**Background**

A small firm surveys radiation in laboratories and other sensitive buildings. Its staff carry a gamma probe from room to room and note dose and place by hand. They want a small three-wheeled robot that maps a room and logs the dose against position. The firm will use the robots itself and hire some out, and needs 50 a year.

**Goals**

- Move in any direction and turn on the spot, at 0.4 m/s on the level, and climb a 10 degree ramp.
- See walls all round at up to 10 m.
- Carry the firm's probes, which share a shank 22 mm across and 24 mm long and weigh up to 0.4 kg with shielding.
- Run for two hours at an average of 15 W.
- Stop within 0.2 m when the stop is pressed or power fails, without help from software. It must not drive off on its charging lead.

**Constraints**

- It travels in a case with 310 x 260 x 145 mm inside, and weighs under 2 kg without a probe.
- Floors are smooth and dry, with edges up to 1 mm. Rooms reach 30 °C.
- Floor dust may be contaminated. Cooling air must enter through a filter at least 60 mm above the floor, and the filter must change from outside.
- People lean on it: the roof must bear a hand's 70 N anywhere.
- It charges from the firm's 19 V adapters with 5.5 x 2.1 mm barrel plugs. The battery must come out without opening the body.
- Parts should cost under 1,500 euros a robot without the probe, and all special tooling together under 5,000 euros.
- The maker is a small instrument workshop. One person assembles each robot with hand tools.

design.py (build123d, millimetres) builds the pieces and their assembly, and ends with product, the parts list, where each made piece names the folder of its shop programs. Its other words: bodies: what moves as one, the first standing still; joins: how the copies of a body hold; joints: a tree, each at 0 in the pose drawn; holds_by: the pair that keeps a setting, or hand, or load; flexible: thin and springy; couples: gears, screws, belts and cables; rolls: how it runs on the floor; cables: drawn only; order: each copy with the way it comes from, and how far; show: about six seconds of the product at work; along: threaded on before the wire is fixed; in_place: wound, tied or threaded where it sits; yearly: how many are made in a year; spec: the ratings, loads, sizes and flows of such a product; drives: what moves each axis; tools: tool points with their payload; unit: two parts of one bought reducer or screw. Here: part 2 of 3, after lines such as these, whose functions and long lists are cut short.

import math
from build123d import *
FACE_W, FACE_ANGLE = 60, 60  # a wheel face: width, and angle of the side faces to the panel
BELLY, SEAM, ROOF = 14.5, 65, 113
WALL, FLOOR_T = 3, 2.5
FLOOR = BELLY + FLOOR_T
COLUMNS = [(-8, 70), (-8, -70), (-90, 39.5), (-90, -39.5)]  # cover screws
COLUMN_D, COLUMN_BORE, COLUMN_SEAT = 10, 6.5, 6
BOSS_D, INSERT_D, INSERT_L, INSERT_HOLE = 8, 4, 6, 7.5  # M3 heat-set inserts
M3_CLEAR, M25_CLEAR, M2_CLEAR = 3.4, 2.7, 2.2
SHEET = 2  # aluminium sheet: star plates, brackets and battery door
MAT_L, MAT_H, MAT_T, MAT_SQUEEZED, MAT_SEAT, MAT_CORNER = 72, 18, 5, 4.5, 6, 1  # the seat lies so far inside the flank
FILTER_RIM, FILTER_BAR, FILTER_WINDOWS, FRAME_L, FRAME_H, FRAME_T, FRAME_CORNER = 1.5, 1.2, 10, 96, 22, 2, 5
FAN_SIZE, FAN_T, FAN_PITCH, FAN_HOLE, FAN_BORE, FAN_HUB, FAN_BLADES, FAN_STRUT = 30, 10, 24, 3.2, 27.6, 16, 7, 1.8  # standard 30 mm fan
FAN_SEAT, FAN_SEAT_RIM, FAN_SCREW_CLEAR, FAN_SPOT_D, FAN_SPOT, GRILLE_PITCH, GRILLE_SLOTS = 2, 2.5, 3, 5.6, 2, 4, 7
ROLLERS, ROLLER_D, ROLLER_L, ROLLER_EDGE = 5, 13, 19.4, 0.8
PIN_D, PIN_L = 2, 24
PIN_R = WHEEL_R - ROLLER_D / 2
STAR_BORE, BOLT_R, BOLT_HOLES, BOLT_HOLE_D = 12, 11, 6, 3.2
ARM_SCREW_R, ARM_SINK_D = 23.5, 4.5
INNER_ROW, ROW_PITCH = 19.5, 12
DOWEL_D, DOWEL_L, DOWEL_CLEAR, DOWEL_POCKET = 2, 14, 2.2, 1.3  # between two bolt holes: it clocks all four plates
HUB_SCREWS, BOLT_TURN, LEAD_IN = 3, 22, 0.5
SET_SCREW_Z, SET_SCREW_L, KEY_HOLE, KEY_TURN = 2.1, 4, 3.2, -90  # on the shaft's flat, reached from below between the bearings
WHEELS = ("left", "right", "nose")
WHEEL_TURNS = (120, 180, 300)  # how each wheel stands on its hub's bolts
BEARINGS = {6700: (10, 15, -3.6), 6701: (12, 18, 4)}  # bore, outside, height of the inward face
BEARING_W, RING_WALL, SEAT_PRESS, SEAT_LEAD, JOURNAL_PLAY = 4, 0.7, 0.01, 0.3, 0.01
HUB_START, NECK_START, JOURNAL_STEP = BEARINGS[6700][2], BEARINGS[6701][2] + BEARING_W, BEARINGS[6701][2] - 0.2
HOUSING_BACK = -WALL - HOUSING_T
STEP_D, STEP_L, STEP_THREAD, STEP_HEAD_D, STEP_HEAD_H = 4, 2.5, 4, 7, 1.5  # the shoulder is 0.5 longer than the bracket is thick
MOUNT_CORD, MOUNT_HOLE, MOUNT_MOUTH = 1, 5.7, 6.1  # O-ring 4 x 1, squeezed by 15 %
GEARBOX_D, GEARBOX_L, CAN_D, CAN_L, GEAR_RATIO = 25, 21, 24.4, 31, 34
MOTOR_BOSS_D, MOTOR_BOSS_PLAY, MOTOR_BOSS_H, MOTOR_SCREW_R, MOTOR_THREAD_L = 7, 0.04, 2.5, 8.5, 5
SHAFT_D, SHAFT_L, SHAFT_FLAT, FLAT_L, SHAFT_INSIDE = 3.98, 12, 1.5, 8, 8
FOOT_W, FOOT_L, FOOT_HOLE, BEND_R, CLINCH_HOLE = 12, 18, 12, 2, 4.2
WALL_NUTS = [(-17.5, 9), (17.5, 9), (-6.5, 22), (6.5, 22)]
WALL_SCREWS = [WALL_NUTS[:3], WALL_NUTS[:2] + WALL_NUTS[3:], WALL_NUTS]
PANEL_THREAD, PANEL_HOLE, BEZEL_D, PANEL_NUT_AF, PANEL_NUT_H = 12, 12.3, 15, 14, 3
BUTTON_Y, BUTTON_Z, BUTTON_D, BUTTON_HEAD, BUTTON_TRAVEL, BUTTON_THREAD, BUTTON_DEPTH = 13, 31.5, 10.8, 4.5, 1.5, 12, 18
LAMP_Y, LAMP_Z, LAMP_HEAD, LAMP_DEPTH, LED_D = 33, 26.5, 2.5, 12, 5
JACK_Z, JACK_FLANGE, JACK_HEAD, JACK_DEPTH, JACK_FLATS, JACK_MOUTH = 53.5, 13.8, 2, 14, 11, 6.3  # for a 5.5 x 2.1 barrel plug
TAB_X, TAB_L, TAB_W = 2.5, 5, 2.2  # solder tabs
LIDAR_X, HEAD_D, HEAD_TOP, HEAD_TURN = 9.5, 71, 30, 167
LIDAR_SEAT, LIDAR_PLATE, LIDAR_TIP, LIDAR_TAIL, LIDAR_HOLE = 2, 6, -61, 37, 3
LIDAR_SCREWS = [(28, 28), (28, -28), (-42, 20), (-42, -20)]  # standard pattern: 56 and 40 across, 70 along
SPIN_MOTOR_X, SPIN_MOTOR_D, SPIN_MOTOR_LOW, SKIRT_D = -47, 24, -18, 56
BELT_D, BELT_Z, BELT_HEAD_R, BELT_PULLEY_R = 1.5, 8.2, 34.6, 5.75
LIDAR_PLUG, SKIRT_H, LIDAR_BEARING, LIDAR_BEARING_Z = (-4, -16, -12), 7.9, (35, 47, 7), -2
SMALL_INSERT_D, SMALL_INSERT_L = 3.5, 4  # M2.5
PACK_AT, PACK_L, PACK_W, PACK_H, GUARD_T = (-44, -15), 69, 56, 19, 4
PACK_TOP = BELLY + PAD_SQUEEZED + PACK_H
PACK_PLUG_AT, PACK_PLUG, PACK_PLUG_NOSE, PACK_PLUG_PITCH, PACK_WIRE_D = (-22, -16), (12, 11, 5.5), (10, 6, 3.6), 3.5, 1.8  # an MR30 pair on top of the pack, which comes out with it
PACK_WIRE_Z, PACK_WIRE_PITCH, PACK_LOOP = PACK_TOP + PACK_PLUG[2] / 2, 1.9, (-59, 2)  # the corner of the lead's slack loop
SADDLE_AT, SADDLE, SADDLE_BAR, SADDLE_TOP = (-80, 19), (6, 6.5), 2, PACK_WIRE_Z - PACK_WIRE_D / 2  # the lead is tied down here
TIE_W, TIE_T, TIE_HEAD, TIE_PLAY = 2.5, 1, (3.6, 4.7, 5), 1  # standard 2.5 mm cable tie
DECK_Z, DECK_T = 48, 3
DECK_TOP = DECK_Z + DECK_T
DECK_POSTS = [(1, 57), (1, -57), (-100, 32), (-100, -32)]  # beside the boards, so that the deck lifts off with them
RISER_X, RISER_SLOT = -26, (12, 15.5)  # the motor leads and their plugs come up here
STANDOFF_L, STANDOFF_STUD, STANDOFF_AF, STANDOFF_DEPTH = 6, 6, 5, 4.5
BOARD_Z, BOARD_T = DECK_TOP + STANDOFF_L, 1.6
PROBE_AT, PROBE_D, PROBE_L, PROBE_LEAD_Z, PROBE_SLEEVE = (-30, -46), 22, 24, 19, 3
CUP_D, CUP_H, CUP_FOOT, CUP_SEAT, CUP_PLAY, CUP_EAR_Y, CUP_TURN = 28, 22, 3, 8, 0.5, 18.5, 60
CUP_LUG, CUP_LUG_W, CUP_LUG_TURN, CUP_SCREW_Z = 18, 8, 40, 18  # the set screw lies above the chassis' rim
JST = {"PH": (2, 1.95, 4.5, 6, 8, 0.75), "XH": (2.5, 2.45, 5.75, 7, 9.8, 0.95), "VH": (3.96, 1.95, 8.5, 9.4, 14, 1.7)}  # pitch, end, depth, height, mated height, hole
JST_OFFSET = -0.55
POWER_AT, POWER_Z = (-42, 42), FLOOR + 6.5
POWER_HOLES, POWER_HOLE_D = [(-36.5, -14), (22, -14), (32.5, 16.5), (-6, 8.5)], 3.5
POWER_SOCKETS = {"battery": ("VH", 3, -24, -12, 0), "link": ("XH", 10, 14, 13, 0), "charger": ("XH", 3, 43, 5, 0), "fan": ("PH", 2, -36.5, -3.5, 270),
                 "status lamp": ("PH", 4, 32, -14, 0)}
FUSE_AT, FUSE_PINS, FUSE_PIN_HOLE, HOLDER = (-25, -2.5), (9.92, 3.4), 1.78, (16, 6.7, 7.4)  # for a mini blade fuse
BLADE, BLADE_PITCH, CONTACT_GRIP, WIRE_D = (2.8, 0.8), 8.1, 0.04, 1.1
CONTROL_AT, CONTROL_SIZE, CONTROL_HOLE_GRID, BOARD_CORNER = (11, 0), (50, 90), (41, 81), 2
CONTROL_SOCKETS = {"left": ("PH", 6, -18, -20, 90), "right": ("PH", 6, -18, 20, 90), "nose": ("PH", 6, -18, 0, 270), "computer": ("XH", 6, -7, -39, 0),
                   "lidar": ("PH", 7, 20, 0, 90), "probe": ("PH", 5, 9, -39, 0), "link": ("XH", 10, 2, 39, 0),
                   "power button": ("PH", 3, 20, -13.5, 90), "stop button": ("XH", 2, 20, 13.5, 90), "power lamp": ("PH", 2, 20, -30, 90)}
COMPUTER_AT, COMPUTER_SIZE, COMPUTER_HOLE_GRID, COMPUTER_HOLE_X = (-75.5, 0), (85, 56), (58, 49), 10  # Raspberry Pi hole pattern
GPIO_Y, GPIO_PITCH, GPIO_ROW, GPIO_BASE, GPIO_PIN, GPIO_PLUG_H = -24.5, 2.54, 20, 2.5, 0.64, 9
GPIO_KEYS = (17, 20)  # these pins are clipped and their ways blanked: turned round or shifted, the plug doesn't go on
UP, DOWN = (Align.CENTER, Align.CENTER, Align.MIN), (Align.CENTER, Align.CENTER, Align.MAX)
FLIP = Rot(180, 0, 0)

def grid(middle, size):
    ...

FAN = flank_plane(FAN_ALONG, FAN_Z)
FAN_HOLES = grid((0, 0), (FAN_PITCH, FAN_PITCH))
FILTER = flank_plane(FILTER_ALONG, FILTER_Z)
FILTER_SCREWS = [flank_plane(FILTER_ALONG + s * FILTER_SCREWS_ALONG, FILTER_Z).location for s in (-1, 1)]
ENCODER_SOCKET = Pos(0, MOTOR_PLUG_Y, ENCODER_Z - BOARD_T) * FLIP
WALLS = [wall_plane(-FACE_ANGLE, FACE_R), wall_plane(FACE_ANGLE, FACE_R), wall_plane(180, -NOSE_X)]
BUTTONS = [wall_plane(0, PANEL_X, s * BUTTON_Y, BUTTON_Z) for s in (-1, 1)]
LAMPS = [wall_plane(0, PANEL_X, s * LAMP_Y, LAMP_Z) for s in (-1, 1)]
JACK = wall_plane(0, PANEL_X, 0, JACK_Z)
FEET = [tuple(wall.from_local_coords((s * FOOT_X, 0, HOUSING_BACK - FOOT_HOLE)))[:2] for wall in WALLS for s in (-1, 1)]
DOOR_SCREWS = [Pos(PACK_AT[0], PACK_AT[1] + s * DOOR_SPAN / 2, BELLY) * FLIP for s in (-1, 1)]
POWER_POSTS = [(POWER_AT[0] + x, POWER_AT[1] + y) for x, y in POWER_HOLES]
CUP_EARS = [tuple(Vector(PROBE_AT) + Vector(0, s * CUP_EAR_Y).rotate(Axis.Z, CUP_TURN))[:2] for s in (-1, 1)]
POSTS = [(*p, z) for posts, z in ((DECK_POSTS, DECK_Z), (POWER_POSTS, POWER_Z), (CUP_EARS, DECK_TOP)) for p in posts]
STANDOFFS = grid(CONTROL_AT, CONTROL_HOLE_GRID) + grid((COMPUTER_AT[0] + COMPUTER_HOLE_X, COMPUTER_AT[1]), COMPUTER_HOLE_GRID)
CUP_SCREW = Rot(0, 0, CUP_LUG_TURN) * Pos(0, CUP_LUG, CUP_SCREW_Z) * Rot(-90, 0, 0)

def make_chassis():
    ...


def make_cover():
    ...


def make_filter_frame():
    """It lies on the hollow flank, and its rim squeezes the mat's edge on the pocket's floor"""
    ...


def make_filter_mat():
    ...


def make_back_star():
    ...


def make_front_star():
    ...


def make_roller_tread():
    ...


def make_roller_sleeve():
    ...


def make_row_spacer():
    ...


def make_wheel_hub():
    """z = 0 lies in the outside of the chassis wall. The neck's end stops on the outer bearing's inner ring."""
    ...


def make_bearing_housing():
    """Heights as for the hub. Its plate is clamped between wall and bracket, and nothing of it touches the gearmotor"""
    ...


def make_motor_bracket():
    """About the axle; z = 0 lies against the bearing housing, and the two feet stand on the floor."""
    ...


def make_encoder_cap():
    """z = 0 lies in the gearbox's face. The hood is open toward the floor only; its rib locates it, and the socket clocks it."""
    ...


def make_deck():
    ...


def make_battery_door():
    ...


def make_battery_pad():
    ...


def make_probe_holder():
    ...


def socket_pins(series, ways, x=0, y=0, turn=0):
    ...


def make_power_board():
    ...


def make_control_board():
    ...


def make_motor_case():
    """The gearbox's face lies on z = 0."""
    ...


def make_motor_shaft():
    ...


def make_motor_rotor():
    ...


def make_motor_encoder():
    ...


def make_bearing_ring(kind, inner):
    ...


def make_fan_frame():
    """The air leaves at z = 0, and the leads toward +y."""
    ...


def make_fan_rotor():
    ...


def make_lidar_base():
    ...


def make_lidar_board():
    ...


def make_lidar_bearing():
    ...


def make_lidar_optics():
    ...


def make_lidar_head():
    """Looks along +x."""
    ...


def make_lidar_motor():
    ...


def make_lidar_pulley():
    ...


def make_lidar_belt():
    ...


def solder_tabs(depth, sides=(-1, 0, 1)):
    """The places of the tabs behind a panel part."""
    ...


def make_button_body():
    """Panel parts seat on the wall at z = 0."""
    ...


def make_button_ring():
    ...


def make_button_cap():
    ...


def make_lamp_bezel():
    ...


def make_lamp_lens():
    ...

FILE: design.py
def make_jack_body():
    with BuildPart() as body:
        Cylinder(PANEL_THREAD / 2, JACK_DEPTH, align=DOWN)
        Box(PANEL_THREAD, JACK_FLATS, 2 * JACK_DEPTH, mode=Mode.INTERSECT)
        Cylinder(JACK_FLANGE / 2, JACK_HEAD, align=UP)
        chamfer(body.edges().group_by(Axis.Z)[-1], 0.5)
        with Locations((0, 0, JACK_HEAD)):
            Hole(JACK_MOUTH / 2, 10)
    return body.part


def make_jack_contacts():
    with BuildPart() as contacts:
        with Locations((0, 0, JACK_HEAD - 10)):
            Cylinder(1, 9, align=UP)
        fillet(contacts.edges().group_by(Axis.Z)[-1], 0.6)
        with Locations(*solder_tabs(JACK_DEPTH)):  # pin, switch, sleeve: a plug lifts the sleeve's spring off the switch
            Box(0.5, TAB_W, TAB_L, align=DOWN)
    return contacts.part


def plug_nose(grip=0):
    """What enters the pack's socket, toward -y; two cut corners key it."""
    with BuildPart() as nose:
        with BuildSketch(Plane.XZ) as section:
            Rectangle(PACK_PLUG_NOSE[0], PACK_PLUG_NOSE[2] + grip)
            chamfer(section.vertices().group_by(Axis.X)[0], 1.2)
        extrude(amount=PACK_PLUG_NOSE[1])
    return nose.part


def make_battery():
    nose = plug_nose()
    with BuildPart() as pack:
        with BuildSketch(Plane.YZ.offset(PACK_L / 2)):
            Rectangle(PACK_W - PACK_H, PACK_H - 5)  # the sleeve bridges the cells
            with GridLocations((PACK_W - PACK_H) / 2, 0, 3, 1):
                Circle(PACK_H / 2)
        extrude(amount=GUARD_T - PACK_L)
        with BuildSketch(Plane.YZ.offset(-PACK_L / 2)):  # protection board
            RectangleRounded(PACK_W - 4, PACK_H - 3, 5)
        extrude(amount=GUARD_T)
        with Locations((*PACK_PLUG_AT, PACK_H / 2 + PACK_PLUG[2])):  # the socket, under the pack's sleeve
            Box(PACK_PLUG[0], PACK_PLUG[1], PACK_H / 2, align=(Align.CENTER, Align.MAX, Align.MAX))
        with Locations((*PACK_PLUG_AT, (PACK_H + PACK_PLUG[2]) / 2)):
            add(nose, mode=Mode.SUBTRACT)
    return pack.part


def make_battery_plug():
    nose = plug_nose(CONTACT_GRIP)
    with BuildPart() as plug:
        Box(*PACK_PLUG, align=(Align.CENTER, Align.MIN, Align.CENTER))
        add(nose)
        with Locations(Rot(90, 0, 0)), GridLocations(PACK_PLUG_PITCH, 0, 3, 1):  # each wire runs on to its contact in the socket
            Hole(PACK_WIRE_D / 2 + 0.1)
    return plug.part


def make_probe():
    with BuildPart() as probe:
        Cylinder(PROBE_D / 2, PROBE_L, align=UP)
        chamfer(probe.edges().filter_by(GeomType.CIRCLE), LEAD_IN)
        with Locations(Pos(0, 0, PROBE_LEAD_Z) * Rot(0, 90, 0)):
            Cylinder(2.5, PROBE_D / 2 + PROBE_SLEEVE, align=UP)  # cable sleeve
    return probe.part


def make_computer():
    with BuildPart() as computer:
        with BuildSketch():
            RectangleRounded(*COMPUTER_SIZE, 3)
            with Locations(*grid((COMPUTER_HOLE_X, 0), COMPUTER_HOLE_GRID)):
                Circle(M25_CLEAR / 2, mode=Mode.SUBTRACT)
        extrude(amount=BOARD_T)
    return computer.part


def make_computer_ports():
    blocks = [(-36, -19, 17.5, 13.2, 16), (-36, -1, 17.5, 13.2, 16), (-34, 17.8, 21.3, 16, 13.5),  # USB and network
              (31.3, 25.5, 9, 7.4, 3.2), (16.5, 25.5, 6.5, 7.5, 3), (3, 25.5, 6.5, 7.5, 3), (30.5, -14, 11, 13, 1.7)]  # supply, video, radio
    with BuildPart() as ports:
        for x, y, *size in blocks:
            with Locations((x, y, BOARD_T)):
                Box(*size, align=UP)
        with Locations((13, -4.5, BOARD_T)):  # processor with its heat sink
            Box(15, 15, 4, align=UP)
            with GridLocations(0, 3.5, 1, 5):
                Box(15, 1, 9, align=UP)
    return ports.part


def gpio(*pins):
    """Where these pins lie about the header's middle; without a number, all that aren't clipped."""
    pins = pins or [pin for pin in range(1, 2 * GPIO_ROW + 1) if pin not in GPIO_KEYS]
    return [(((GPIO_ROW - 1) / 2 - (pin - 1) // 2) * GPIO_PITCH, (pin % 2 - 0.5) * GPIO_PITCH) for pin in pins]


def make_computer_header():
    with BuildPart() as header:
        with Locations((COMPUTER_HOLE_X, GPIO_Y, BOARD_T)):
            Box(GPIO_ROW * GPIO_PITCH, 2 * GPIO_PITCH, GPIO_BASE, align=UP)
            with Locations(*gpio()):
                Box(GPIO_PIN, GPIO_PIN, GPIO_BASE + 6, align=UP)
    return header.part


def make_computer_plug():
    with BuildPart() as plug:
        Box(GPIO_ROW * GPIO_PITCH, 2 * GPIO_PITCH, GPIO_PLUG_H, align=UP)
        with Locations(*gpio()):
            Box(GPIO_PIN - CONTACT_GRIP, GPIO_PIN, 6.5, align=UP, mode=Mode.SUBTRACT)
    return plug.part


def make_socket(series, ways):
    """An upright JST header, standing on its board at z = 0, with a slot that keys the plug."""
    pitch, end, depth, height, _, hole = JST[series]
    length = (ways - 1) * pitch + 2 * end
    with BuildPart() as socket:
        with Locations((0, JST_OFFSET, 0)):
            Box(length, depth, height, align=UP)
        with Locations((0, JST_OFFSET, 1.5)):
            Box(length - 1.2, depth - 1.2, height, align=UP, mode=Mode.SUBTRACT)
            Box(pitch, depth, height, align=(Align.CENTER, Align.MIN, Align.MIN), mode=Mode.SUBTRACT)
        with Locations(*socket_pins(series, ways)):
            Cylinder(hole / 2 - 0.05, 3.4, align=DOWN)
    return socket.part


def make_plug(series, ways):
    pitch, end, depth, height, mated, _ = JST[series]
    length = (ways - 1) * pitch + 2 * end
    with BuildPart() as plug:
        with Locations((0, JST_OFFSET, mated)):
            Box(length - 1.3, depth - 1.3, mated - 1.5, align=DOWN)
            Box(length, depth, 1, align=DOWN)
            Box(pitch - 0.2, depth / 2, mated - 1.5, align=(Align.CENTER, Align.MIN, Align.MAX))  # key
    return plug.part


def make_fuse_holder():
    with BuildPart() as holder:
        Box(*HOLDER, align=UP)
        with GridLocations(*FUSE_PINS, 2, 2):
            Cylinder(FUSE_PIN_HOLE / 2 - 0.05, 3, align=DOWN)
        with Locations((0, 0, HOLDER[2])), GridLocations(BLADE_PITCH, 0, 2, 1):
            Box(BLADE[0], BLADE[1] - CONTACT_GRIP, 7, align=DOWN, mode=Mode.SUBTRACT)
    return holder.part


def make_fuse():
    with BuildPart() as fuse:
        Box(10.9, 3.8, 8.8, align=UP)
        with GridLocations(BLADE_PITCH, 0, 2, 1):
            Box(*BLADE, 6.8, align=DOWN)
    return fuse.part


# ---------------------------------------------------------------- standard parts

def make_screw(d, length, head_d, head_h, rounding, key):
    """A screw with a raised head; the shank points down from z = 0."""
    with BuildPart() as screw:
        Cylinder(head_d / 2, head_h, align=UP)
        fillet(screw.edges().group_by(Axis.Z)[-1], rounding)
        Cylinder(d / 2, length, align=DOWN)
        with BuildSketch(Plane.XY.offset(head_h)):
            RegularPolygon(key / 2, 6, major_radius=False)
        extrude(amount=-0.6 * head_h, mode=Mode.SUBTRACT)
    return screw.part


def make_button_screw(length):
    return make_screw(3, length, 5.7, 1.65, 1.5, 2)


def make_cap_screw(d, length, head_d, key):
    return make_screw(d, length, head_d, d, d / 10, key)


def make_shoulder_screw():
    """The shoulder's end, which bears on the gearbox, lies on z = 0."""
    with BuildPart() as screw:
        with Locations((0, 0, STEP_L)):
            add(make_screw(3, STEP_L + STEP_THREAD, STEP_HEAD_D, STEP_HEAD_H, 0.3, 2))
        Cylinder(STEP_D / 2, STEP_L, align=UP)
    return screw.part


def make_o_ring(bore, cord):
    with BuildPart() as ring:
        Torus((bore + cord) / 2, cord / 2)
    return ring.part


def make_cable_tie():
    """Drawn tight round the battery's wires and the saddle's bar, whose top lies on z = 0; its tail is cut off."""
    with BuildPart() as tie:
        with BuildSketch(Plane.XZ):
            with Locations((0, (PACK_WIRE_D - SADDLE_BAR) / 2)):
                RectangleRounded(SADDLE[0] + 2 * TIE_T, SADDLE_BAR + PACK_WIRE_D + 2 * TIE_T, TIE_T)
                Rectangle(SADDLE[0], SADDLE_BAR + PACK_WIRE_D, mode=Mode.SUBTRACT)
        extrude(amount=TIE_W / 2, both=True)
        with Locations((SADDLE[0] / 2, 0, PACK_WIRE_D + TIE_T)):
            Box(*TIE_HEAD, align=(Align.MIN, Align.CENTER, Align.MAX))
    return tie.part


def make_countersunk_screw(d, length, head_d, key):
    with BuildPart() as screw:
        Cone(d / 2, head_d / 2, (head_d - d) / 2, align=DOWN)
        Cylinder(d / 2, length, align=DOWN)
        with BuildSketch():
            RegularPolygon(key / 2, 6, major_radius=False)
        extrude(amount=-0.4 * d, mode=Mode.SUBTRACT)
    return screw.part


def make_set_screw(length):
    with BuildPart() as screw:
        Cylinder(1.5, length, align=DOWN)
        chamfer(screw.edges().group_by(Axis.Z)[0], 0.35)
        with BuildSketch():
            RegularPolygon(0.75, 6, major_radius=False)
        extrude(amount=-1.5, mode=Mode.SUBTRACT)
    return screw.part


def make_nut(d, flats, height):
    with BuildPart() as nut:
        with BuildSketch():
            RegularPolygon(flats / 2, 6, major_radius=False)
            Circle(d / 2, mode=Mode.SUBTRACT)
        extrude(amount=height)
    return nut.part


def make_clinch_nut():
    with BuildPart() as nut:
        Cylinder(3.15, 1.5, align=UP)
        Cylinder(CLINCH_HOLE / 2, 0.9, align=DOWN)
        Hole(1.5)
    return nut.part


def make_insert(d, outside, length):
    with BuildPart() as insert:
        Cylinder(outside / 2, length, align=DOWN)
        Hole(d / 2)
    return insert.part


def make_standoff():
    with BuildPart() as standoff:
        with BuildSketch():
            RegularPolygon(STANDOFF_AF / 2, 6, major_radius=False)
        extrude(amount=STANDOFF_L)
        Cylinder(1.25, STANDOFF_STUD, align=DOWN)
        with Locations((0, 0, STANDOFF_L)):
            Hole(1.25, STANDOFF_DEPTH)
    return standoff.part


def make_pin(d, length):
    with BuildPart() as pin:
        Cylinder(d / 2, length, align=UP)
        chamfer(pin.edges().filter_by(GeomType.CIRCLE), 0.2)
    return pin.part


# ---------------------------------------------------------------- places

brackets = [wall.location * Pos(0, 0, HOUSING_BACK) for wall in WALLS]
motors = [place * Pos(0, 0, -SHEET) for place in brackets]
bearings = {kind: [wall.location * Pos(0, 0, z) for wall in WALLS] for kind, (_, _, z) in BEARINGS.items()}
hubs = [wall.location * Rot(0, 0, KEY_TURN) for wall in WALLS]
stars = [hub * Rot(0, 0, BOLT_TURN + turn) for hub, turn in zip(hubs, WHEEL_TURNS)]
rows = [star * row for star in stars for row in (Pos(0, 0, INNER_ROW) * Rot(0, 180, 0), Pos(0, 0, INNER_ROW + ROW_PITCH))]  # back to back, half a pitch apart
arms = [row * Rot(0, 0, 360 * k / ROLLERS) * Pos(ARM_SCREW_R, 0) for row in rows for k in range(ROLLERS)]
rollers = [row * Rot(0, 0, 360 * (k + 0.5) / ROLLERS) * Pos(PIN_R, 0) * Rot(90, 0, 0) for row in rows for k in range(ROLLERS)]
hub_screws = [hub * Rot(0, 0, BOLT_TURN + 360 * k / HUB_SCREWS) * Pos(BOLT_R, 0, INNER_ROW + ROW_PITCH + SHEET) for hub in hubs for k in range(HUB_SCREWS)]
set_screws = [hub * Pos(SHAFT_FLAT + SET_SCREW_L, 0, SET_SCREW_Z) * Rot(0, 90, 0) for hub in hubs]
wall_nuts = [place * Pos(x, y) * FLIP for place in motors for x, y in WALL_NUTS]
wall_screws = [wall.location * Pos(x, y) for wall, screws in zip(WALLS, WALL_SCREWS) for x, y in screws]
motor_screws = [place * Pos(s * MOTOR_SCREW_R, 0) for place in motors for s in (-1, 1)]
panel_parts = [plane.location for plane in (*BUTTONS, *LAMPS, JACK)]
lidar = Pos(LIDAR_X, 0, ROOF)
fan = FAN.location * Pos(0, 0, -WALL - FAN_SEAT) * Rot(0, 180, 0)
cup = Pos(*PROBE_AT, DECK_TOP) * Rot(0, 0, CUP_TURN)
probe = Pos(*PROBE_AT, DECK_TOP + CUP_SEAT)
battery = Pos(*PACK_AT, PACK_TOP - PACK_H / 2)
battery_plug = battery * Pos(*PACK_PLUG_AT, (PACK_H + PACK_PLUG[2]) / 2)
computer = Pos(*COMPUTER_AT, BOARD_Z)
computer_plug = computer * Pos(COMPUTER_HOLE_X, GPIO_Y, BOARD_T + GPIO_BASE)
fuse_holder = Pos(*POWER_AT, POWER_Z + BOARD_T) * Pos(*FUSE_AT)
sockets = {(board, name): (f"{series}{ways}", Pos(*at, z + BOARD_T) * Pos(x, y) * Rot(0, 0, turn))
           for board, at, z, table in (("Power", POWER_AT, POWER_Z, POWER_SOCKETS), ("Control", CONTROL_AT, BOARD_Z, CONTROL_SOCKETS))
           for name, (series, ways, x, y, turn) in table.items()}


def on_sockets(kind, make):
    piece = make(kind[:2], int(kind[2:]))
    return [place * piece for name, place in sockets.values() if name == kind]


if __name__ == "__main__":
    bracket, hub, spacer, front_star, back_star = make_motor_bracket(), make_wheel_hub(), make_row_spacer(), make_front_star(), make_back_star()
    tread, sleeve, pin = make_roller_tread(), make_roller_sleeve(), make_pin(PIN_D, PIN_L)
    housing, dowel, motor_plug, fan_screw = make_bearing_housing(), make_pin(DOWEL_D, DOWEL_L), make_plug("PH", 6), make_screw(2.5, 16, 4.7, 1.4, 1.25, 1.5)
    motor_screw, mount_ring, encoder_cap = make_shoulder_screw(), make_o_ring(STEP_D, MOUNT_CORD), make_encoder_cap()
    rings = {(kind, inner): make_bearing_ring(kind, inner) for kind in BEARINGS for inner in (False, True)}
    case, shaft, rotor, encoder = make_motor_case(), make_motor_shaft(), make_motor_rotor(), make_motor_encoder()
    m3x6, m3x8, m3x10, m3x20 = (make_button_screw(length) for length in (6, 8, 10, 20))
    cover_screw, lidar_screw, board_screw = make_cap_screw(3, 12, 5.5, 2.5), make_screw(2.5, 10, 4.7, 1.4, 1.25, 1.5), make_cap_screw(2.5, 5, 4.5, 2)
    arm_screw, set_screw, clinch_nut, standoff = make_countersunk_screw(2, 6, ARM_SINK_D, 1.3), make_set_screw(SET_SCREW_L), make_clinch_nut(), make_standoff()
    m2_nut, m25_nut, panel_nut = make_nut(2, 4, 1.6), make_nut(2.5, 5, 2), make_nut(PANEL_THREAD, PANEL_NUT_AF, PANEL_NUT_H)
    insert, small_insert = make_insert(3, INSERT_D, INSERT_L), make_insert(2.5, SMALL_INSERT_D, SMALL_INSERT_L)
    button, ring, cap, bezel, lens = make_button_body(), make_button_ring(), make_button_cap(), make_lamp_bezel(), make_lamp_lens()
    assembly = Compound(children=[
        Location() * make_chassis(),  # Chassis-1
        Location() * make_cover(),  # Cover-1
        *[place * bracket for place in brackets],  # Motor bracket
        *[place * case for place in motors],  # Gearmotor case
        *[place * encoder for place in motors],  # Gearmotor encoder
        *[place * rotor for place in motors],  # Gearmotor rotor
        *[place * Rot(0, 0, KEY_TURN) * shaft for place in motors],  # Gearmotor shaft
        *[place * ENCODER_SOCKET * motor_plug for place in motors],  # Gearmotor plug
        *[place * encoder_cap for place in motors],  # Encoder cap
        *[place * motor_screw for place in motor_screws],  # Motor screw
        *[place * Pos(0, 0, SHEET / 2) * mount_ring for place in motor_screws],  # Motor mount ring
        *[place * clinch_nut for place in wall_nuts],  # Clinch nut
        *[Pos(x, y, FLOOR + SHEET) * clinch_nut for x, y in FEET],  # Clinch nut
        *[wall.location * housing for wall in WALLS],  # Bearing housing
        *[place * rings[6700, False] for place in bearings[6700]],  # Bearing 6700 outer ring
        *[place * rings[6700, True] for place in bearings[6700]],  # Bearing 6700 inner ring
        *[place * rings[6701, False] for place in bearings[6701]],  # Bearing 6701 outer ring
        *[place * rings[6701, True] for place in bearings[6701]],  # Bearing 6701 inner ring
        *[place * m3x10 for place in wall_screws],  # Housing screw
        *[Pos(x, y, BELLY) * FLIP * m3x8 for x, y in FEET],  # Bracket screw
        *[place * hub for place in hubs],  # Wheel hub
        *[place * set_screw for place in set_screws],  # Hub set screw
        *[place * Pos(0, 0, INNER_ROW + SHEET) * spacer for place in stars],  # Row spacer
        *[place * Pos(0, BOLT_R, INNER_ROW + (ROW_PITCH - DOWEL_L) / 2) * dowel for place in stars],  # Row dowel
        *[place * front_star for place in rows],  # Front star plate
        *[place * FLIP * back_star for place in rows],  # Back star plate
        *[place * Pos(0, 0, SHEET) * arm_screw for place in arms],  # Arm screw
        *[place * Pos(0, 0, -SHEET) * FLIP * m2_nut for place in arms],  # Arm nut
        *[place * m3x20 for place in hub_screws],  # Wheel screw
        *[place * tread for place in rollers],  # Roller tread
        *[place * sleeve for place in rollers],  # Roller sleeve
        *[place * Pos(0, 0, -PIN_L / 2) * pin for place in rollers],  # Roller pin
        *[plane.location * button for plane in BUTTONS],  # Button body
        *[plane.location * ring for plane in BUTTONS],  # Button ring
        *[plane.location * cap for plane in BUTTONS],  # Button cap
        LAMPS[0].location * bezel,  # Lamp bezel-1
        LAMPS[0].location * lens,  # Lamp lens-1
        LAMPS[1].location * bezel,  # Status lamp bezel-1
        LAMPS[1].location * lens,  # Status lamp lens-1
        JACK.location * make_jack_body(),  # Charge socket-1
        JACK.location * make_jack_contacts(),  # Charge socket contacts-1
        *[place * Pos(0, 0, -WALL) * FLIP * panel_nut for place in panel_parts],  # Panel nut
        *[Pos(*top) * insert for top in POSTS],  # Insert
        *[place * insert for place in DOOR_SCREWS],  # Insert
        *[Pos(x, y, SEAM) * FLIP * insert for x, y in COLUMNS],  # Insert
        cup * CUP_SCREW * insert,  # Insert
        *[place * insert for place in FILTER_SCREWS],  # Insert
        FILTER.offset(-MAT_SEAT).location * make_filter_mat(),  # Filter mat-1
        Location() * make_filter_frame(),  # Filter frame-1
        *[place * Pos(0, 0, FRAME_T) * m3x8 for place in FILTER_SCREWS],  # Filter screw
        fan * make_fan_frame(),  # Fan frame-1
        fan * make_fan_rotor(),  # Fan rotor-1
        *[FAN.location * Pos(x, y, -FAN_SPOT) * fan_screw for x, y in FAN_HOLES],  # Fan screw
        *[fan * Pos(x, y, FAN_T) * m25_nut for x, y in FAN_HOLES],  # Fan nut
        Pos(*PACK_AT, BELLY) * make_battery_pad(),  # Battery pad-1
        battery * make_battery(),  # Battery-1
        battery_plug * make_battery_plug(),  # Battery plug-1
        Pos(*SADDLE_AT, SADDLE_TOP) * make_cable_tie(),  # Cable tie-1
        Pos(*PACK_AT, BELLY - SHEET) * make_battery_door(),  # Battery door-1
        *[place * Pos(0, 0, SHEET) * m3x8 for place in DOOR_SCREWS],  # Door screw
        Pos(*POWER_AT, POWER_Z) * make_power_board(),  # Power board-1
        *[Pos(x, y, POWER_Z + BOARD_T) * m3x6 for x, y in POWER_POSTS],  # Power board screw
        fuse_holder * make_fuse_holder(),  # Fuse holder-1
        fuse_holder * Pos(0, 0, HOLDER[2]) * make_fuse(),  # Fuse-1
        Pos(0, 0, DECK_Z) * make_deck(),  # Deck-1
        *[Pos(x, y, DECK_TOP) * m3x8 for x, y in DECK_POSTS],  # Deck screw
        *[Pos(x, y, DECK_TOP) * standoff for x, y in STANDOFFS],  # Standoff
        *[Pos(x, y, DECK_Z) * FLIP * m25_nut for x, y in STANDOFFS],  # Standoff nut
        *[Pos(x, y, BOARD_Z + BOARD_T) * board_screw for x, y in STANDOFFS],  # Board screw
        Pos(*CONTROL_AT, BOARD_Z) * make_control_board(),  # Control board-1
        computer * make_computer(),  # Computer-1
        computer * make_computer_ports(),  # Computer ports-1
        computer * make_computer_header(),  # Computer header-1
        computer_plug * make_computer_plug(),  # Computer plug-1
        *on_sockets("PH2", make_socket),  # Socket PH2
        *on_sockets("PH2", make_plug),  # Plug PH2
        *on_sockets("PH3", make_socket),  # Socket PH3
        *on_sockets("PH3", make_plug),  # Plug PH3
        *on_sockets("PH4", make_socket),  # Socket PH4
        *on_sockets("PH4", make_plug),  # Plug PH4
        *on_sockets("PH5", make_socket),  # Socket PH5
        *on_sockets("PH5", make_plug),  # Plug PH5
        *on_sockets("PH6", make_socket),  # Socket PH6
        *on_sockets("PH6", make_plug),  # Plug PH6
        *on_sockets("PH7", make_socket),  # Socket PH7
        *on_sockets("PH7", make_plug),  # Plug PH7
        *on_sockets("XH2", make_socket),  # Socket XH2
        *on_sockets("XH2", make_plug),  # Plug XH2
        *on_sockets("XH3", make_socket),  # Socket XH3
        *on_sockets("XH3", make_plug),  # Plug XH3
        *on_sockets("XH6", make_socket),  # Socket XH6
        *on_sockets("XH6", make_plug),  # Plug XH6
        *on_sockets("XH10", make_socket),  # Socket XH10
        *on_sockets("XH10", make_plug),  # Plug XH10
        *on_sockets("VH3", make_socket),  # Socket VH3
        *on_sockets("VH3", make_plug),  # Plug VH3
        cup * make_probe_holder(),  # Probe holder-1
        probe * make_probe(),  # Gamma probe-1
        cup * CUP_SCREW * Pos(0, 0, PROBE_D / 2 + 8 - CUP_LUG) * make_set_screw(8),  # Probe set screw-1
        *[Pos(x, y, DECK_TOP + CUP_FOOT) * m3x8 for x, y in CUP_EARS],  # Holder screw
        lidar * make_lidar_base(),  # Lidar base-1
        lidar * make_lidar_board(),  # Lidar board-1
        lidar * Pos(0, 0, LIDAR_BEARING_Z) * make_lidar_bearing(),  # Lidar bearing-1
        lidar * Rot(0, 0, HEAD_TURN) * make_lidar_head(),  # Lidar head-1
        lidar * Rot(0, 0, HEAD_TURN) * make_lidar_optics(),  # Lidar optics-1
        lidar * Pos(SPIN_MOTOR_X, 0) * make_lidar_motor(),  # Lidar motor-1
        lidar * Pos(SPIN_MOTOR_X, 0) * make_lidar_pulley(),  # Lidar pulley-1
        lidar * Pos(0, 0, BELT_Z) * make_lidar_belt(),  # Lidar belt-1
        *[lidar * Pos(x, y) * small_insert for x, y in LIDAR_SCREWS],  # Lidar insert
        *[lidar * Pos(x, y, LIDAR_PLATE) * lidar_screw for x, y in LIDAR_SCREWS],  # Lidar screw
        *[Pos(x, y, SEAM - COLUMN_SEAT) * FLIP * cover_screw for x, y in COLUMNS],  # Cover screw
    ])


# ---------------------------------------------------------------- the product

def at(place, *point):
    return [round(v, 3) for v in (place * Pos(*point)).position]


def way(place, *direction):
    return [round(v, 5) for v in (place * Pos(*(direction or (0, 0, 1)))).position - place.position]


def copies(name, count, group=0):
    """The names of count copies; with group, those of that wheel, row or drive."""
    return [f"{name}-{group * count + k + 1}" for k in range(count)]


def put(names, side=(0, 0, 1), travel=60):
    return {"put": [names] if isinstance(names, str) else names, "from": list(side), "travel": travel}


def socket_copy(key):
    """"PH6-2" for the second socket or plug of that kind."""
    same = [other for other in sockets if sockets[other][0] == sockets[key][0]]
    return f"{sockets[key][0]}-{same.index(key) + 1}"


def mouth(board, name, x=0):
    """Where a lead leaves its plug."""
    kind, place = sockets[board, name]
    return at(place, x, JST_OFFSET, JST[kind[:2]][4])


def above(point, z):
    return [point[0], point[1], z]


def cable(d, colour, *corners):
    """A lead along straight runs, its corners rounded to a little over three diameters."""
    points = [Vector(*p) for p in corners]
    runs = [(b - a).normalized() for a, b in zip(points, points[1:])]
    through = [(points[0], runs[0])]
    for corner, before, after in zip(points[1:], runs, runs[1:]):
        reach = 3.1 * d * math.tan(math.radians(before.get_angle(after)) / 2)
        through += [(corner - before * reach, before), (corner + after * reach, after)]
    through.append((points[-1], runs[-1]))
    return {"d": d, "finish": f"{colour} plastic", "through": [["body", [round(v, 2) for v in p], [round(v, 4) for v in run]] for p, run in through]}


def mouths(board, name):
    """Where each wire of a lead leaves its plug, from pin 1 on."""
    table = POWER_SOCKETS if board == "Power" else CONTROL_SOCKETS
    return [mouth(board, name, pin.position.X) for pin in socket_pins(*table[name][:2])]


def motor_lead(k):
    """Out of the encoder's plug, up through the deck and over to the socket, pin for pin."""
    wires = []
    for colour, pin, end in zip("white black yellow green blue red".split(), socket_pins("PH", 6), mouths("Control", WHEELS[k])):
        plug = motors[k] * ENCODER_SOCKET * pin * Pos(0, JST_OFFSET, JST["PH"][4])
        if WHEELS[k] == "nose":  # over the battery's bridge
            level = [at(plug, 0, 0, 4), at(plug, 0, -2, 10)]
        else:  # the side leads turn toward the nose before they meet
            inner = 5 + pin.position.X * (1, -1)[k]
            turn = at(plug, 0, 0, 2.2 + 0.08 * inner)
            level = [turn, (-7 - 0.25 * inner, *turn[1:])]
        wires.append(cable(WIRE_D, colour, at(plug), *level, (RISER_X, end[1], 42), (RISER_X, end[1], 73), above(end, 73), end))
    return wires

def computer_lead():
    """Six arches, one inside the other, to the header: 5 V on pins 2 and 4, ground on 6 and 9, the serial port on 8 and 10."""
    ends = [at(computer_plug, x, y, GPIO_PLUG_H) for x, y in gpio(2, 4, 6, 8, 9, 10)]
    return [loop(WIRE_D, colour, start, end, 75.5 + 1.3 * n) for n, (colour, start, end) in enumerate(zip("red red black green black yellow".split(), mouths("Control", "computer"), ends))]


def lidar_lead():
    """A loop under the roof gives the slack for lifting the cover."""
    wires = []
    for colour, pin, end in zip("black yellow green red black blue red".split(), socket_pins("PH", 7), mouths("Control", "lidar")):
        side = pin.position.X
        start = at(lidar, LIDAR_PLUG[0] - side, *LIDAR_PLUG[1:])
        x, y, z = 46 + 0.6 * side, -45 - 0.6 * side, start[2]
        wires.append(cable(WIRE_D, colour, start, (start[0], y, z), (x, y, z), (x, end[1], z), above(end, z), end))
    return wires


def panel_wires():
    """Each panel part is wired on the bench to a plug of its own, which passes its hole and nut. The stop button uses its closed contact."""
    wires = []
    for plane, name, tabs in zip(BUTTONS, BUTTON_NAMES, ((-1, 0, 1), (0, 1))):
        starts = [at(plane.location * tab, 0, TAB_W / 2, 2 - TAB_L) for tab in solder_tabs(BUTTON_DEPTH, tabs)]
        wires += [loop(WIRE_D, colour, start, end, 73) for colour, start, end in zip(("black", "yellow", "white"), starts, mouths("Control", name))]
    for colour, side, end in zip(("red", "black"), (-1, 1), mouths("Control", "power lamp")):
        turn = at(LAMPS[0].location, side, 0, -LAMP_DEPTH - 4)
        wires.append(cable(WIRE_D, colour, at(LAMPS[0].location, side, 0, -LAMP_DEPTH), turn, above(turn, 73), above(end, 73), end))
    for colour, side, end in zip(("red", "blue", "green", "black"), (1.8, 0.6, -0.6, -1.8), mouths("Power", "status lamp")):  # over the right motor, under the deck
        turn, y = at(LAMPS[1].location, side, 0, -LAMP_DEPTH - 4), 36.5 + side
        wires.append(cable(WIRE_D, colour, at(LAMPS[1].location, side, 0, -LAMP_DEPTH), turn, above(turn, 44), (end[0], y, 44), above(end, 44), end))
    starts = [at(JACK.location * tab, 0, -TAB_W / 2, -TAB_L / 2) for tab in solder_tabs(JACK_DEPTH)]
    return wires + [loop(1.4, colour, start, end, 46.3) for colour, start, end in zip(("red", "white", "black"), starts, mouths("Power", "charger"))]


def battery_wires():
    """Thermistor, plus and minus. Their loop lies on the pack, under the nose motor's lead, and lets the pack come out below the belly; then they are tied to the saddle."""
    wires = []
    for k, (colour, d, z, end) in enumerate(zip(("yellow", "red", "black"), (WIRE_D, PACK_WIRE_D, PACK_WIRE_D), (43, 45, 47), mouths("Power", "battery"))):
        start, side = at(battery_plug, (k - 1) * PACK_PLUG_PITCH, -PACK_PLUG_NOSE[1], 0), (k - 1) * PACK_WIRE_PITCH
        x, y, tied = PACK_LOOP[0] + side, PACK_LOOP[1] + side, SADDLE_AT[0] + side
        level = [(start[0], -17), (x, -9 - 0.4 * side), (x, y), (tied, y), (tied, SADDLE_AT[1] + 4.5)]
        wires.append(cable(d, colour, start, *[above(point, PACK_WIRE_Z) for point in level], (tied, end[1] + 1.5 - side, z), above(end, z), end))
    return wires


def fan_wires():
    """Over the fan's top, round its nuts, then under the deck to the power board."""
    top = FAN_SIZE / 2
    return [cable(1, colour, at(fan, side, top, 0.6), at(fan, side, top + 4, 0.6), at(fan, side, top + 4, FAN_T + 4 - side), (-108, 19.5 + side, 44), (-95 - side / 2, 23 + side, 43),
                  (-84 - side, 33 + side, 43), above(end, 43), end) for colour, side, end in zip(("red", "black"), (0.7, -0.7), mouths("Power", "fan"))]


def loop(d, colour, start, end, z):
    return cable(d, colour, start, above(start, z), above(end, z), end)


def row_steps(r):
    """Five rollers on their pins are shut in between two star plates."""
    up, steps = way(rows[r]), []
    for k in range(r * ROLLERS, (r + 1) * ROLLERS):
        steps += [{"group": f"roller {k + 1}", "steps": [{"put": [f"Roller sleeve-{k + 1}"]}, *[put(f"Roller {part}-{k + 1}", way(rollers[k]), 30) for part in ("tread", "pin")]]},
                  put(f"@roller {k + 1}", up, 20)]
    return {"group": f"row {r + 1}", "steps": [{"put": [f"Back star plate-{r + 1}"]}, *steps, put(f"Front star plate-{r + 1}", up, 20),
                                              put(copies("Arm screw", ROLLERS, r), up, 20), put(copies("Arm nut", ROLLERS, r), way(rows[r], 0, 0, -1), 20)]}


def wheel_steps(k):
    """The hub is pushed in until its neck meets the outer bearing, and turned until its set screw meets the key hole."""
    out = way(hubs[k])
    spacer = [{"put": [f"Row spacer-{k + 1}"]}, put(f"Row dowel-{k + 1}", out, 20)]
    wheel = [{"put": [f"Wheel hub-{k + 1}"]}, row_steps(2 * k), put(f"@row {2 * k + 1}", out, 30), {"group": f"spacer {k + 1}", "steps": spacer}, put(f"@spacer {k + 1}", out, 30),
             row_steps(2 * k + 1), put(f"@row {2 * k + 2}", out, 30), put(copies("Wheel screw", HUB_SCREWS, k), out, 30)]
    return [{"group": f"{WHEELS[k]} wheel", "steps": wheel}, put(f"@{WHEELS[k]} wheel", out, 30), put(f"Hub set screw-{k + 1}", way(set_screws[k]), 40)]


def drive_steps(k):
    out, inward, first = way(motors[k]), way(motors[k], 0, 0, -1), sum(map(len, WALL_SCREWS[:k]))
    housing = [{"put": [f"Bearing housing-{k + 1}"]}, *[put([f"Bearing {kind} {ring} ring-{k + 1}" for ring in ("outer", "inner")], out, 20) for kind in BEARINGS]]
    drive = [{"put": [f"Motor bracket-{k + 1}"]}, put(copies("Clinch nut", len(WALL_NUTS), k), inward, 25), put(copies("Clinch nut", 2, len(wall_nuts) // 2 + k), travel=45),
             put([f"Gearmotor {part}-{k + 1}" for part in ("case", "encoder", "rotor", "shaft")], inward, 35),
             put(copies("Motor mount ring", 2, k), out, 20), put(copies("Motor screw", 2, k), out, 20),
             {"group": f"housing {k + 1}", "steps": housing}, put(f"@housing {k + 1}", out, 20)]
    return [{"group": f"{WHEELS[k]} drive", "steps": drive}, {"put": [f"@{WHEELS[k]} drive"], "path": [way(motors[k], 0, 0, -NECK_START - WALL - 0.3), [0, 0, 60]]},
            put([f"Housing screw-{first + n + 1}" for n in range(len(WALL_SCREWS[k]))], out, 20), put(copies("Bracket screw", 2, k), BELOW, 20)]


def board_steps(board, *more):
    fitted = [f"Socket {socket_copy(key)}" for key in sockets if key[0] == board]
    return [{"group": f"{board} board".lower(), "steps": [{"put": [f"{board} board-1"]}, put([*fitted, *more], travel=15)]}, put(f"@{board.lower()} board")]


def plug_step(board):
    return put([f"Plug {socket_copy(key)}" for key in sockets if key[0] == board])


def side_rollers(travel):
    turn = math.degrees(travel * math.sin(math.radians(FACE_ANGLE)) / (ROLLER_D / 2)) / ROLLERS
    return {name: round(turn * (1 if k // ROLLERS in (1, 2) else -1)) for k, name in enumerate(ROLLER_NAMES[:4 * ROLLERS])}


def thread(male, d, pitch, start, end):
    return {"male": male, "d": d, "pitch": pitch, "from": list(start), "to": list(end)}


def bought(name, material, finish, grams, *threads):
    return {"bought": name, "material": material, "finish": finish, "grams": grams, **({"threads": list(threads)} if threads else {})}


BELOW, TAIL, SWEEP = (0, 0, -1), (1, 0, 0), 200
CHASSIS_INSERTS = len(POSTS) + len(DOOR_SCREWS)
INSERT_HOSTS = ["Chassis-1"] * CHASSIS_INSERTS + ["Cover-1"] * len(COLUMNS) + ["Probe holder-1"] + ["Cover-1"] * len(FILTER_SCREWS)
FILTER_INSERTS = copies("Insert", len(INSERT_HOSTS))[-len(FILTER_SCREWS):]
GEARMOTOR = "gear motor 25 mm, 12 V, 200 rpm, 0.12 N m, 1.8 A stall, spur gearbox 34:1, Hall encoder"
LIDAR = "360 degree triangulation lidar, 12 m, 5 V 2 W, with belt motor"
COMPUTER = "single-board computer 85 x 56 with radio, 5 V 6 W"
BUTTON = "panel push button 12 mm with 15 mm collar, latching, changeover, 2 A"
LAMP_KINDS = {"Lamp": "panel indicator lamp 12 mm, chrome reflector, LED with resistor, 12 V DC, with leads",
              "Status lamp": "panel indicator lamp 12 mm, chrome reflector, RGB LED with common anode, 20 mA, with four leads"}
CHARGE_SOCKET = "DC barrel socket, panel 5.5 x 2.1, M12, with break contact, three tags, 24 V 2 A"
FAN_UNIT = "axial fan 30 x 30 x 10, 12 V 0.7 W, 7 m3/h"
CONTACT_AMPS = {"PH": 2, "XH": 3, "VH": 10}
CONNECTORS = sorted({kind for kind, _ in sockets.values()})
WHEEL_PARTS = {"Gearmotor shaft": 1, "Wheel hub": 1, "Hub set screw": 1, "Row spacer": 1, "Row dowel": 1, "Front star plate": 2, "Back star plate": 2,
               **{f"Bearing {kind} inner ring": 1 for kind in BEARINGS}, "Arm screw": 2 * ROLLERS, "Arm nut": 2 * ROLLERS, "Roller pin": 2 * ROLLERS, "Wheel screw": HUB_SCREWS}
ROLLER_NAMES = [f"{wheel} roller {k + 1}" for wheel in WHEELS for k in range(2 * ROLLERS)]
BUTTON_NAMES = ("power button", "stop button")

product = {
    "name": "Three-wheeled holonomic sensor robot",
    "yearly": 50,
    "pieces": {
        "Chassis": {"folder": "chassis", "material": "PA12", "finish": "black plastic"},
        "Cover": {"folder": "cover", "material": "PA12", "finish": "white plastic"},
        "Motor bracket": {"folder": "motor_bracket", "material": "aluminium 5052-H32", "finish": "aluminium"},
        "Bearing housing": {"folder": "bearing_housing", "material": "aluminium 6061-T6", "finish": "aluminium"},
        "Wheel hub": {"folder": "wheel_hub", "material": "aluminium 6061-T6", "finish": "aluminium"},
        "Row spacer": {"folder": "row_spacer", "material": "aluminium 6061-T6", "finish": "aluminium"},
        "Front star plate": {"folder": "front_star_plate", "material": "aluminium 6061-T6", "finish": "aluminium"},
        "Back star plate": {"folder": "back_star_plate", "material": "aluminium 6061-T6", "finish": "aluminium"},
        "Roller sleeve": {"folder": "roller_sleeve", "material": "brass C360", "finish": "brass"},
        "Roller tread": {"folder": "roller_tread", "material": "rubber NBR", "finish": "#3e4040 plastic"},
        "Deck": {"folder": "deck", "material": "acetal (POM)", "finish": "grey plastic"},
        "Battery door": {"folder": "battery_door", "material": "aluminium 5052-H32", "finish": "aluminium"},
        "Battery pad": {"folder": "battery_pad", "material": "foam", "finish": "black foam"},
        "Probe holder": {"folder": "probe_holder", "material": "PA12", "finish": "black plastic"},
        "Encoder cap": {"folder": "encoder_cap", "material": "PA12", "finish": "white plastic"},
        "Filter frame": {"folder": "filter_frame", "material": "PA12", "finish": "white plastic"},
        "Filter mat": {"folder": "filter_mat", "material": "felt", "finish": "white felt"},  # polyester air filter fleece, class G3
        "Power board": {"folder": "power_board", "material": "FR4", "finish": "green plastic"},
        "Control board": {"folder": "control_board", "material": "FR4", "finish": "green plastic"},
        "Gearmotor case": bought(GEARMOTOR, "steel", "zinc steel", 68, *[thread(False, 3, 0.5, (s * MOTOR_SCREW_R, 0, 0), (s * MOTOR_SCREW_R, 0, -MOTOR_THREAD_L)) for s in (-1, 1)]),
        "Gearmotor encoder": bought(GEARMOTOR, "FR4", "green plastic", 4),
        "Gearmotor rotor": bought(GEARMOTOR, "steel", "blackened steel", 26),
        "Gearmotor shaft": bought(GEARMOTOR, "steel", "steel", 1.8),
        "Gearmotor plug": bought(GEARMOTOR, "PA6", "white plastic", 0.5),
        **{f"Bearing {kind} {ring} ring": bought(f"ball bearing {kind}-ZZ, {bore} x {outside} x {BEARING_W}", "steel", "steel", grams)
           for (kind, (bore, outside, _)), masses in zip(BEARINGS.items(), ((1.2, 0.7), (2.2, 0.9))) for ring, grams in zip(("outer", "inner"), masses)},
        "Fan frame": bought(FAN_UNIT, "PBT-GF30", "black plastic", 5.2),
        "Fan rotor": bought(FAN_UNIT, "PBT-GF30", "black plastic", 3.6),
        "Lidar base": bought(LIDAR, "ABS", "black plastic", 36),
        "Lidar board": bought(LIDAR, "FR4", "green plastic", 14),
        "Lidar bearing": bought(LIDAR, "steel", "steel", 27),
        "Lidar head": bought(LIDAR, "ABS", "black plastic", 32),
        "Lidar optics": bought(LIDAR, "aluminium", "dark grey plastic", 26),
        "Lidar motor": bought(LIDAR, "steel", "zinc steel", 32),
        "Lidar pulley": bought(LIDAR, "acetal (POM)", "black plastic", 1),
        "Lidar belt": bought(LIDAR, "rubber", "black rubber", 0.5),
        "Battery": bought("lithium-ion pack 3S1P 18650, 11.1 V 3.4 Ah, 10 A, with protection, balancing, thermistor and MR30 socket", "steel", "blue plastic", 160),
        "Battery plug": bought("MR30 cable plug, 3 ways, keyed, 15 A a contact", "PA6", "yellow plastic", 1.5),
        "Computer": bought(COMPUTER, "FR4", "green plastic", 22),
        "Computer ports": bought(COMPUTER, "steel", "nickel", 24),
        "Computer header": bought(COMPUTER, "PA6", "black plastic", 3),
        "Computer plug": bought("cable socket 2 x 20, 2.54 mm, 3 A a contact, two ways blanked and all others fitted", "PA6", "black plastic", 4),
        "Gamma probe": bought("gamma probe, CsI(Tl) crystal with silicon photomultiplier, 5 V 0.1 W, pulse output", "aluminium", "aluminium", 30),
        "Button body": bought(BUTTON, "PA6-GF30", "black plastic", 3.5, thread(True, PANEL_THREAD, 1, (0, 0, 0), (0, 0, -BUTTON_THREAD))),
        "Button ring": bought(BUTTON, "stainless steel 304", "stainless steel", 0.5),
        "Button cap": bought(BUTTON, "PC", "black plastic", 0.3),
        **{f"{lamp} bezel": bought(kind, "brass", "chrome", 7, thread(True, PANEL_THREAD, 1, (0, 0, 0), (0, 0, -LAMP_DEPTH))) for lamp, kind in LAMP_KINDS.items()},
        **{f"{lamp} lens": bought(kind, "PC", "clear", 0.2) for lamp, kind in LAMP_KINDS.items()},
        "Charge socket": bought(CHARGE_SOCKET, "PA6-GF30", "black plastic", 2, thread(True, PANEL_THREAD, 1, (0, 0, 0), (0, 0, -JACK_DEPTH))),
        "Charge socket contacts": bought(CHARGE_SOCKET, "brass", "nickel", 0.4),
        "Panel nut": bought("panel nut M12 x 1, 14 across flats", "brass", "nickel", 1.4, thread(False, PANEL_THREAD, 1, (0, 0, 0), (0, 0, PANEL_NUT_H))),
        "Fuse holder": bought("mini blade fuse holder for boards, 20 A", "PA6", "black plastic", 1.5),
        "Fuse": bought("mini blade fuse 5 A 32 V", "PA6", "#c8a165 plastic", 0.5),
        **{f"{part} {kind}": bought(f"JST {kind[:2]} connector pair, {kind[2:]} ways, {CONTACT_AMPS[kind[:2]]} A a contact", "PA6", "white plastic", 0.5)
           for kind in CONNECTORS for part in ("Socket", "Plug")},
        "Standoff": bought("male-female hexagon standoff M2.5 x 6 + 6, 5 across flats, brass", "brass", "brass", 1.15,
                           thread(True, 2.5, 0.45, (0, 0, 0), (0, 0, -STANDOFF_STUD)), thread(False, 2.5, 0.45, (0, 0, STANDOFF_L), (0, 0, STANDOFF_L - STANDOFF_DEPTH))),
        "Roller pin": {"bought": "ISO2338 2x24"},
        "Row dowel": {"bought": "ISO2338 2x14"},
        "Arm screw": {"bought": "ISO10642 M2x6", "finish": "stainless steel"},
        "Arm nut": {"bought": "ISO4032 M2"},
        "Wheel screw": {"bought": "ISO7380 M3x20", "finish": "stainless steel"},
        "Hub set screw": {"bought": "ISO4026 M3x4"},
        "Probe set screw": {"bought": "ISO4026 M3x8"},
        "Motor screw": bought("low-head shoulder screw 4 x 2.5, M3, hexagon socket", "stainless steel 303", "stainless steel", 0.9, thread(True, 3, 0.5, (0, 0, 0), (0, 0, -STEP_THREAD))),
        "Motor mount ring": {"bought": "ORING 4x1"},  # NBR, 70 Shore A
        "Cable tie": {**bought("cable tie 2.5 x 100, nylon, 80 N", "PA6", "white plastic", 0.1), "flexible": True},
        "Power board screw": {"bought": "ISO7380 M3x6", "finish": "stainless steel"},
        "Housing screw": {"bought": "ISO7380 M3x10", "finish": "stainless steel"},
        "Fan screw": {"bought": "ISO7380 M2.5x16", "finish": "blackened steel"},
        "Fan nut": {"bought": "ISO4032 M2.5"},
        "Filter screw": {"bought": "ISO7380 M3x8", "finish": "stainless steel"},
        "Bracket screw": {"bought": "ISO7380 M3x8", "finish": "stainless steel"},
        "Door screw": {"bought": "ISO7380 M3x8", "finish": "stainless steel"},
        "Deck screw": {"bought": "ISO7380 M3x8", "finish": "stainless steel"},
        "Holder screw": {"bought": "ISO7380 M3x8", "finish": "stainless steel"},
        "Board screw": {"bought": "ISO4762 M2.5x5"},
        "Standoff nut": {"bought": "ISO4032 M2.5"},
        "Lidar screw": {"bought": "ISO7380 M2.5x10", "finish": "stainless steel"},
        "Cover screw": {"bought": "ISO4762 M3x12"},
        "Clinch nut": {"bought": "CLINCH M3"},
        "Insert": {"bought": "INSERT M3x6"},
        "Lidar insert": {"bought": "INSERT M2.5x4"},
    },
    "bodies": {
        "body": ["Chassis-1"],
        **{f"{wheel} wheel": [copy for name, count in WHEEL_PARTS.items() for copy in copies(name, count, k)] for k, wheel in enumerate(WHEELS)},
        **{f"{wheel} rotor": [f"Gearmotor rotor-{k + 1}"] for k, wheel in enumerate(WHEELS)},
        **{name: [f"Roller tread-{k + 1}", f"Roller sleeve-{k + 1}"] for k, name in enumerate(ROLLER_NAMES)},
        **{name: [f"Button cap-{k + 1}"] for k, name in enumerate(BUTTON_NAMES)},
        "lidar head": ["Lidar head-1", "Lidar optics-1"],
        "lidar pulley": ["Lidar pulley-1"],
        "fan": ["Fan rotor-1"],
    },
    "joins": [
        *[[f"Roller tread-{k + 1}", f"Roller sleeve-{k + 1}", "overmould"] for k in range(len(rollers))],
        *[[nut, f"Motor bracket-{k + 1}", "press"] for k in range(3) for nut in copies("Clinch nut", len(WALL_NUTS), k) + copies("Clinch nut", 2, len(wall_nuts) // 2 + k)],
        *[[f"Bearing {kind} outer ring-{k + 1}", f"Bearing housing-{k + 1}", "press"] for k in range(3) for kind in BEARINGS],
        *[[f"Row dowel-{k + 1}", f"Row spacer-{k + 1}", "press"] for k in range(3)],
        *[[f"Insert-{k + 1}", host, "press"] for k, host in enumerate(INSERT_HOSTS)],
        *[[insert, "Cover-1", "press"] for insert in copies("Lidar insert", len(LIDAR_SCREWS))],
        *[[f"Socket {socket_copy(key)}", f"{key[0]} board-1", "solder"] for key in sockets],
        *[[f"Encoder cap-{k + 1}", f"Gearmotor case-{k + 1}", "snap"] for k in range(3)],
        ["Cable tie-1", "Chassis-1", "tie"],
        *[[f"{lamp} lens-1", f"{lamp} bezel-1", "press"] for lamp in LAMP_KINDS],  # as sold
        *[[f"Button ring-{k}", f"Button body-{k}", "press"] for k in (1, 2)],  # as sold
        ["Computer ports-1", "Computer-1", "solder"],  # as sold
        ["Battery pad-1", "Battery door-1", "glue"],  # self-adhesive
        ["Fuse holder-1", "Power board-1", "solder"],
        ["Fuse-1", "Fuse holder-1", "press"],  # spring contacts grip it, and it pulls out by hand
        ["Computer plug-1", "Computer header-1", "press"],  # spring contacts grip it, and it pulls off by hand
        ["Battery plug-1", "Battery-1", "press"],  # spring contacts grip it, and it pulls out by hand
    ],
    "joints": [
        *[{"name": f"{wheel} {part}", "type": "hinge", "on": "body", "moves": f"{wheel} {part}", "at": at(place), "axis": way(place)}
          for part in ("wheel", "rotor") for wheel, place in zip(WHEELS, motors)],
        *[{"name": name, "type": "hinge", "on": f"{name.split()[0]} wheel", "moves": name, "at": at(place), "axis": way(place)} for name, place in zip(ROLLER_NAMES, rollers)],
        {"name": "lidar", "type": "hinge", "on": "body", "moves": "lidar head", "at": at(lidar), "axis": [0, 0, 1]},
        {"name": "lidar pulley", "type": "hinge", "on": "body", "moves": "lidar pulley", "at": at(lidar, SPIN_MOTOR_X, 0), "axis": [0, 0, 1]},
        {"name": "fan", "type": "hinge", "on": "body", "moves": "fan", "at": at(fan), "axis": way(fan)},
        *[{"name": name, "type": "slide", "on": "body", "moves": name, "at": at(plane.location), "axis": [-1, 0, 0], "range": [0, BUTTON_TRAVEL],
           "holds_by": [f"Button body-{k + 1}", f"Button cap-{k + 1}"]} for k, (name, plane) in enumerate(zip(BUTTON_NAMES, BUTTONS))],
    ],
    "couples": [
        *[{"follows": f"{wheel} rotor", "drive": f"{wheel} wheel", "ratio": GEAR_RATIO, "between": [f"Gearmotor rotor-{k + 1}", f"Gearmotor shaft-{k + 1}"], "unit": True}
          for k, wheel in enumerate(WHEELS)],
        {"follows": "lidar pulley", "drive": "lidar", "between": ["Lidar pulley-1", "Lidar head-1"], "belt": "Lidar belt-1"},
    ],
    "drives": [
        *[{"joint": f"{wheel} wheel", "by": [f"Gearmotor case-{k + 1}", f"Gearmotor shaft-{k + 1}"], "rated": 0.12, "peak": 0.33, "speed": 1100} for k, wheel in enumerate(WHEELS)],
        {"joint": "lidar", "by": ["Lidar motor-1", "Lidar pulley-1"], "rated": 0.005, "peak": 0.02, "speed": 1980},
    ],
    "tools": [{"on": "Probe holder-1", "at": at(probe, 0, 0, PROBE_L / 2), "payload_kg": 0.4}],
    "rolls": {"along": [0, 1, 0], "wheels": [[f"{wheel} wheel", *copies("Roller tread", 2 * ROLLERS, k)] for k, wheel in enumerate(WHEELS)]},
    # Rails, from the 11.1 V pack (10 A) through the 5 A fuse on the power board:
    #   VSW, 11.1 V: behind the main transistor; feeds the converter, and through a 0.5 A resettable fuse each the fan and the control board's
    #     regulator, relays and the left lamp. The power button switches it on; the controller holds it on until the computer has shut down,
    #     and lets go by itself when the pack is flat.
    #   VM, 11.1 V, 4.1 A with three motors stalled: behind the stop transistor. The stop loop runs through the stop button and the charging
    #     socket's break contact: the button, a plug in the socket or a broken wire cuts VM and drops the relays. The controller reads both contacts.
    #   5 V, behind a 2.5 A fuse: step-down converter, for computer (1.2 A), lidar (0.4 A) and probe; it runs while VSW is on, from the adapter
    #     if that is plugged in.   3.3 V, 0.1 A: regulator on the control board.
    # Left, right and nose motor: bridges U2, U3 and U6 (3.6 A peak, set to limit at 1.36 A), through 2 A contacts. Each six-wire lead also
    #   brings its encoder to a timer of the microcontroller. One end of each winding lies on a changeover contact of K1 or K2. On a stop or
    #   without power it leaves its bridge, and only then shorts the winding (1.7 A at most): the robot halts within 0.1 m, and creeps at
    #   under 0.1 m/s on a 10 degree ramp.
    # Lidar: seven wires with 5 V, serial port and motor speed. Probe: three cores in one sheath to a counter input that bears 5 V.
    # Computer: six wires with 5 V and serial port. Link between the boards, in one sheath: VM and ground on two 3 A cores each, 5 V, VSW, both gates,
    #   the socket's contact and the charger's state.
    # Panel: buttons and left lamp go to the control board, socket and right lamp to the power board. The socket takes a 19 V adapter (1.3 A; any up
    #   to 24 V does no harm); the charger gives 1 A up to 12.6 V, and only while the pack's thermistor reads 0 to 40 C. A robot that is left on
    #   takes 0.13 A of that. Right lamp, plugged in: blue charging, green full, violet too hot or cold, red bad pack or time-out, dark no supply.
    #   Unplugged, it is green while the drives are live.
    # Fan: two wires from the power board. Against the filter it moves half its free flow, 1 l/s, which carries the 11 W that are freed inside at a rise of 9 K.
    "cables": [
        *battery_wires(),
        *panel_wires(),
        *[wire for k in range(3) for wire in motor_lead(k)],
        *computer_lead(),
        *lidar_lead(),
        *fan_wires(),
        loop(5.5, "orange", mouth("Power", "link"), mouth("Control", "link"), 86),
        cable(2.5, "black", at(probe, PROBE_D / 2 + PROBE_SLEEVE, 0, PROBE_LEAD_Z), at(probe, 38, 0, PROBE_LEAD_Z),
              above(mouth("Control", "probe"), DECK_TOP + CUP_SEAT + PROBE_LEAD_Z), mouth("Control", "probe")),
    ],
    # Medium threadlocker goes on every screw of wheels, hubs and motors, and on the nuts of fan and deck.
    "order": [
        {"put": ["Chassis-1"]},
        put(copies("Insert", len(POSTS))), put(copies("Insert", CHASSIS_INSERTS)[len(POSTS):], BELOW, 15),
        *[put([f"Button {part}-{k}" for part in ("body", "ring", "cap")], TAIL, 30) for k in (1, 2)],
        *[put([f"{lamp} bezel-1", f"{lamp} lens-1"], TAIL, 30) for lamp in LAMP_KINDS],
        put(["Charge socket-1", "Charge socket contacts-1"], TAIL, 30),
        *[put(f"Panel nut-{k + 1}", (-1, 0, 0), 40) for k in range(len(panel_parts))],
        *[step for k in range(3) for step in drive_steps(k)],
        put(copies("Encoder cap", len(WHEELS))),
        *[{"put": [f"Gearmotor plug-{k + 1}"], "path": [way(motors[k], 0, 0, -7), [0, 0, 60]]} for k in range(3)],
        put(["Fan frame-1", "Fan rotor-1"]), put(copies("Fan screw", len(FAN_HOLES)), way(FAN.location), 20),
        {"put": copies("Fan nut", len(FAN_HOLES))[:2], "path": [way(fan, 0, 0, 3.5), [0, 0, 60]]},
        {"put": copies("Fan nut", len(FAN_HOLES))[2:], "path": [way(fan, 0, 0, 3.5), [0, 0, 60]]},
        *board_steps("Power", "Fuse holder-1"),
        put(copies("Power board screw", len(POWER_HOLES))),
        plug_step("Power"), {"put": ["Cable tie-1"], "in_place": "tied"},
        {"group": "deck", "steps": [
            {"put": ["Deck-1"]}, put(copies("Standoff", len(STANDOFFS)), travel=15), put(copies("Standoff nut", len(STANDOFFS)), BELOW, 15),
            *board_steps("Control"), put(["Computer-1", "Computer ports-1", "Computer header-1"]), put(copies("Board screw", len(STANDOFFS)))]},
        put("@deck"), put(copies("Deck screw", len(DECK_POSTS))),
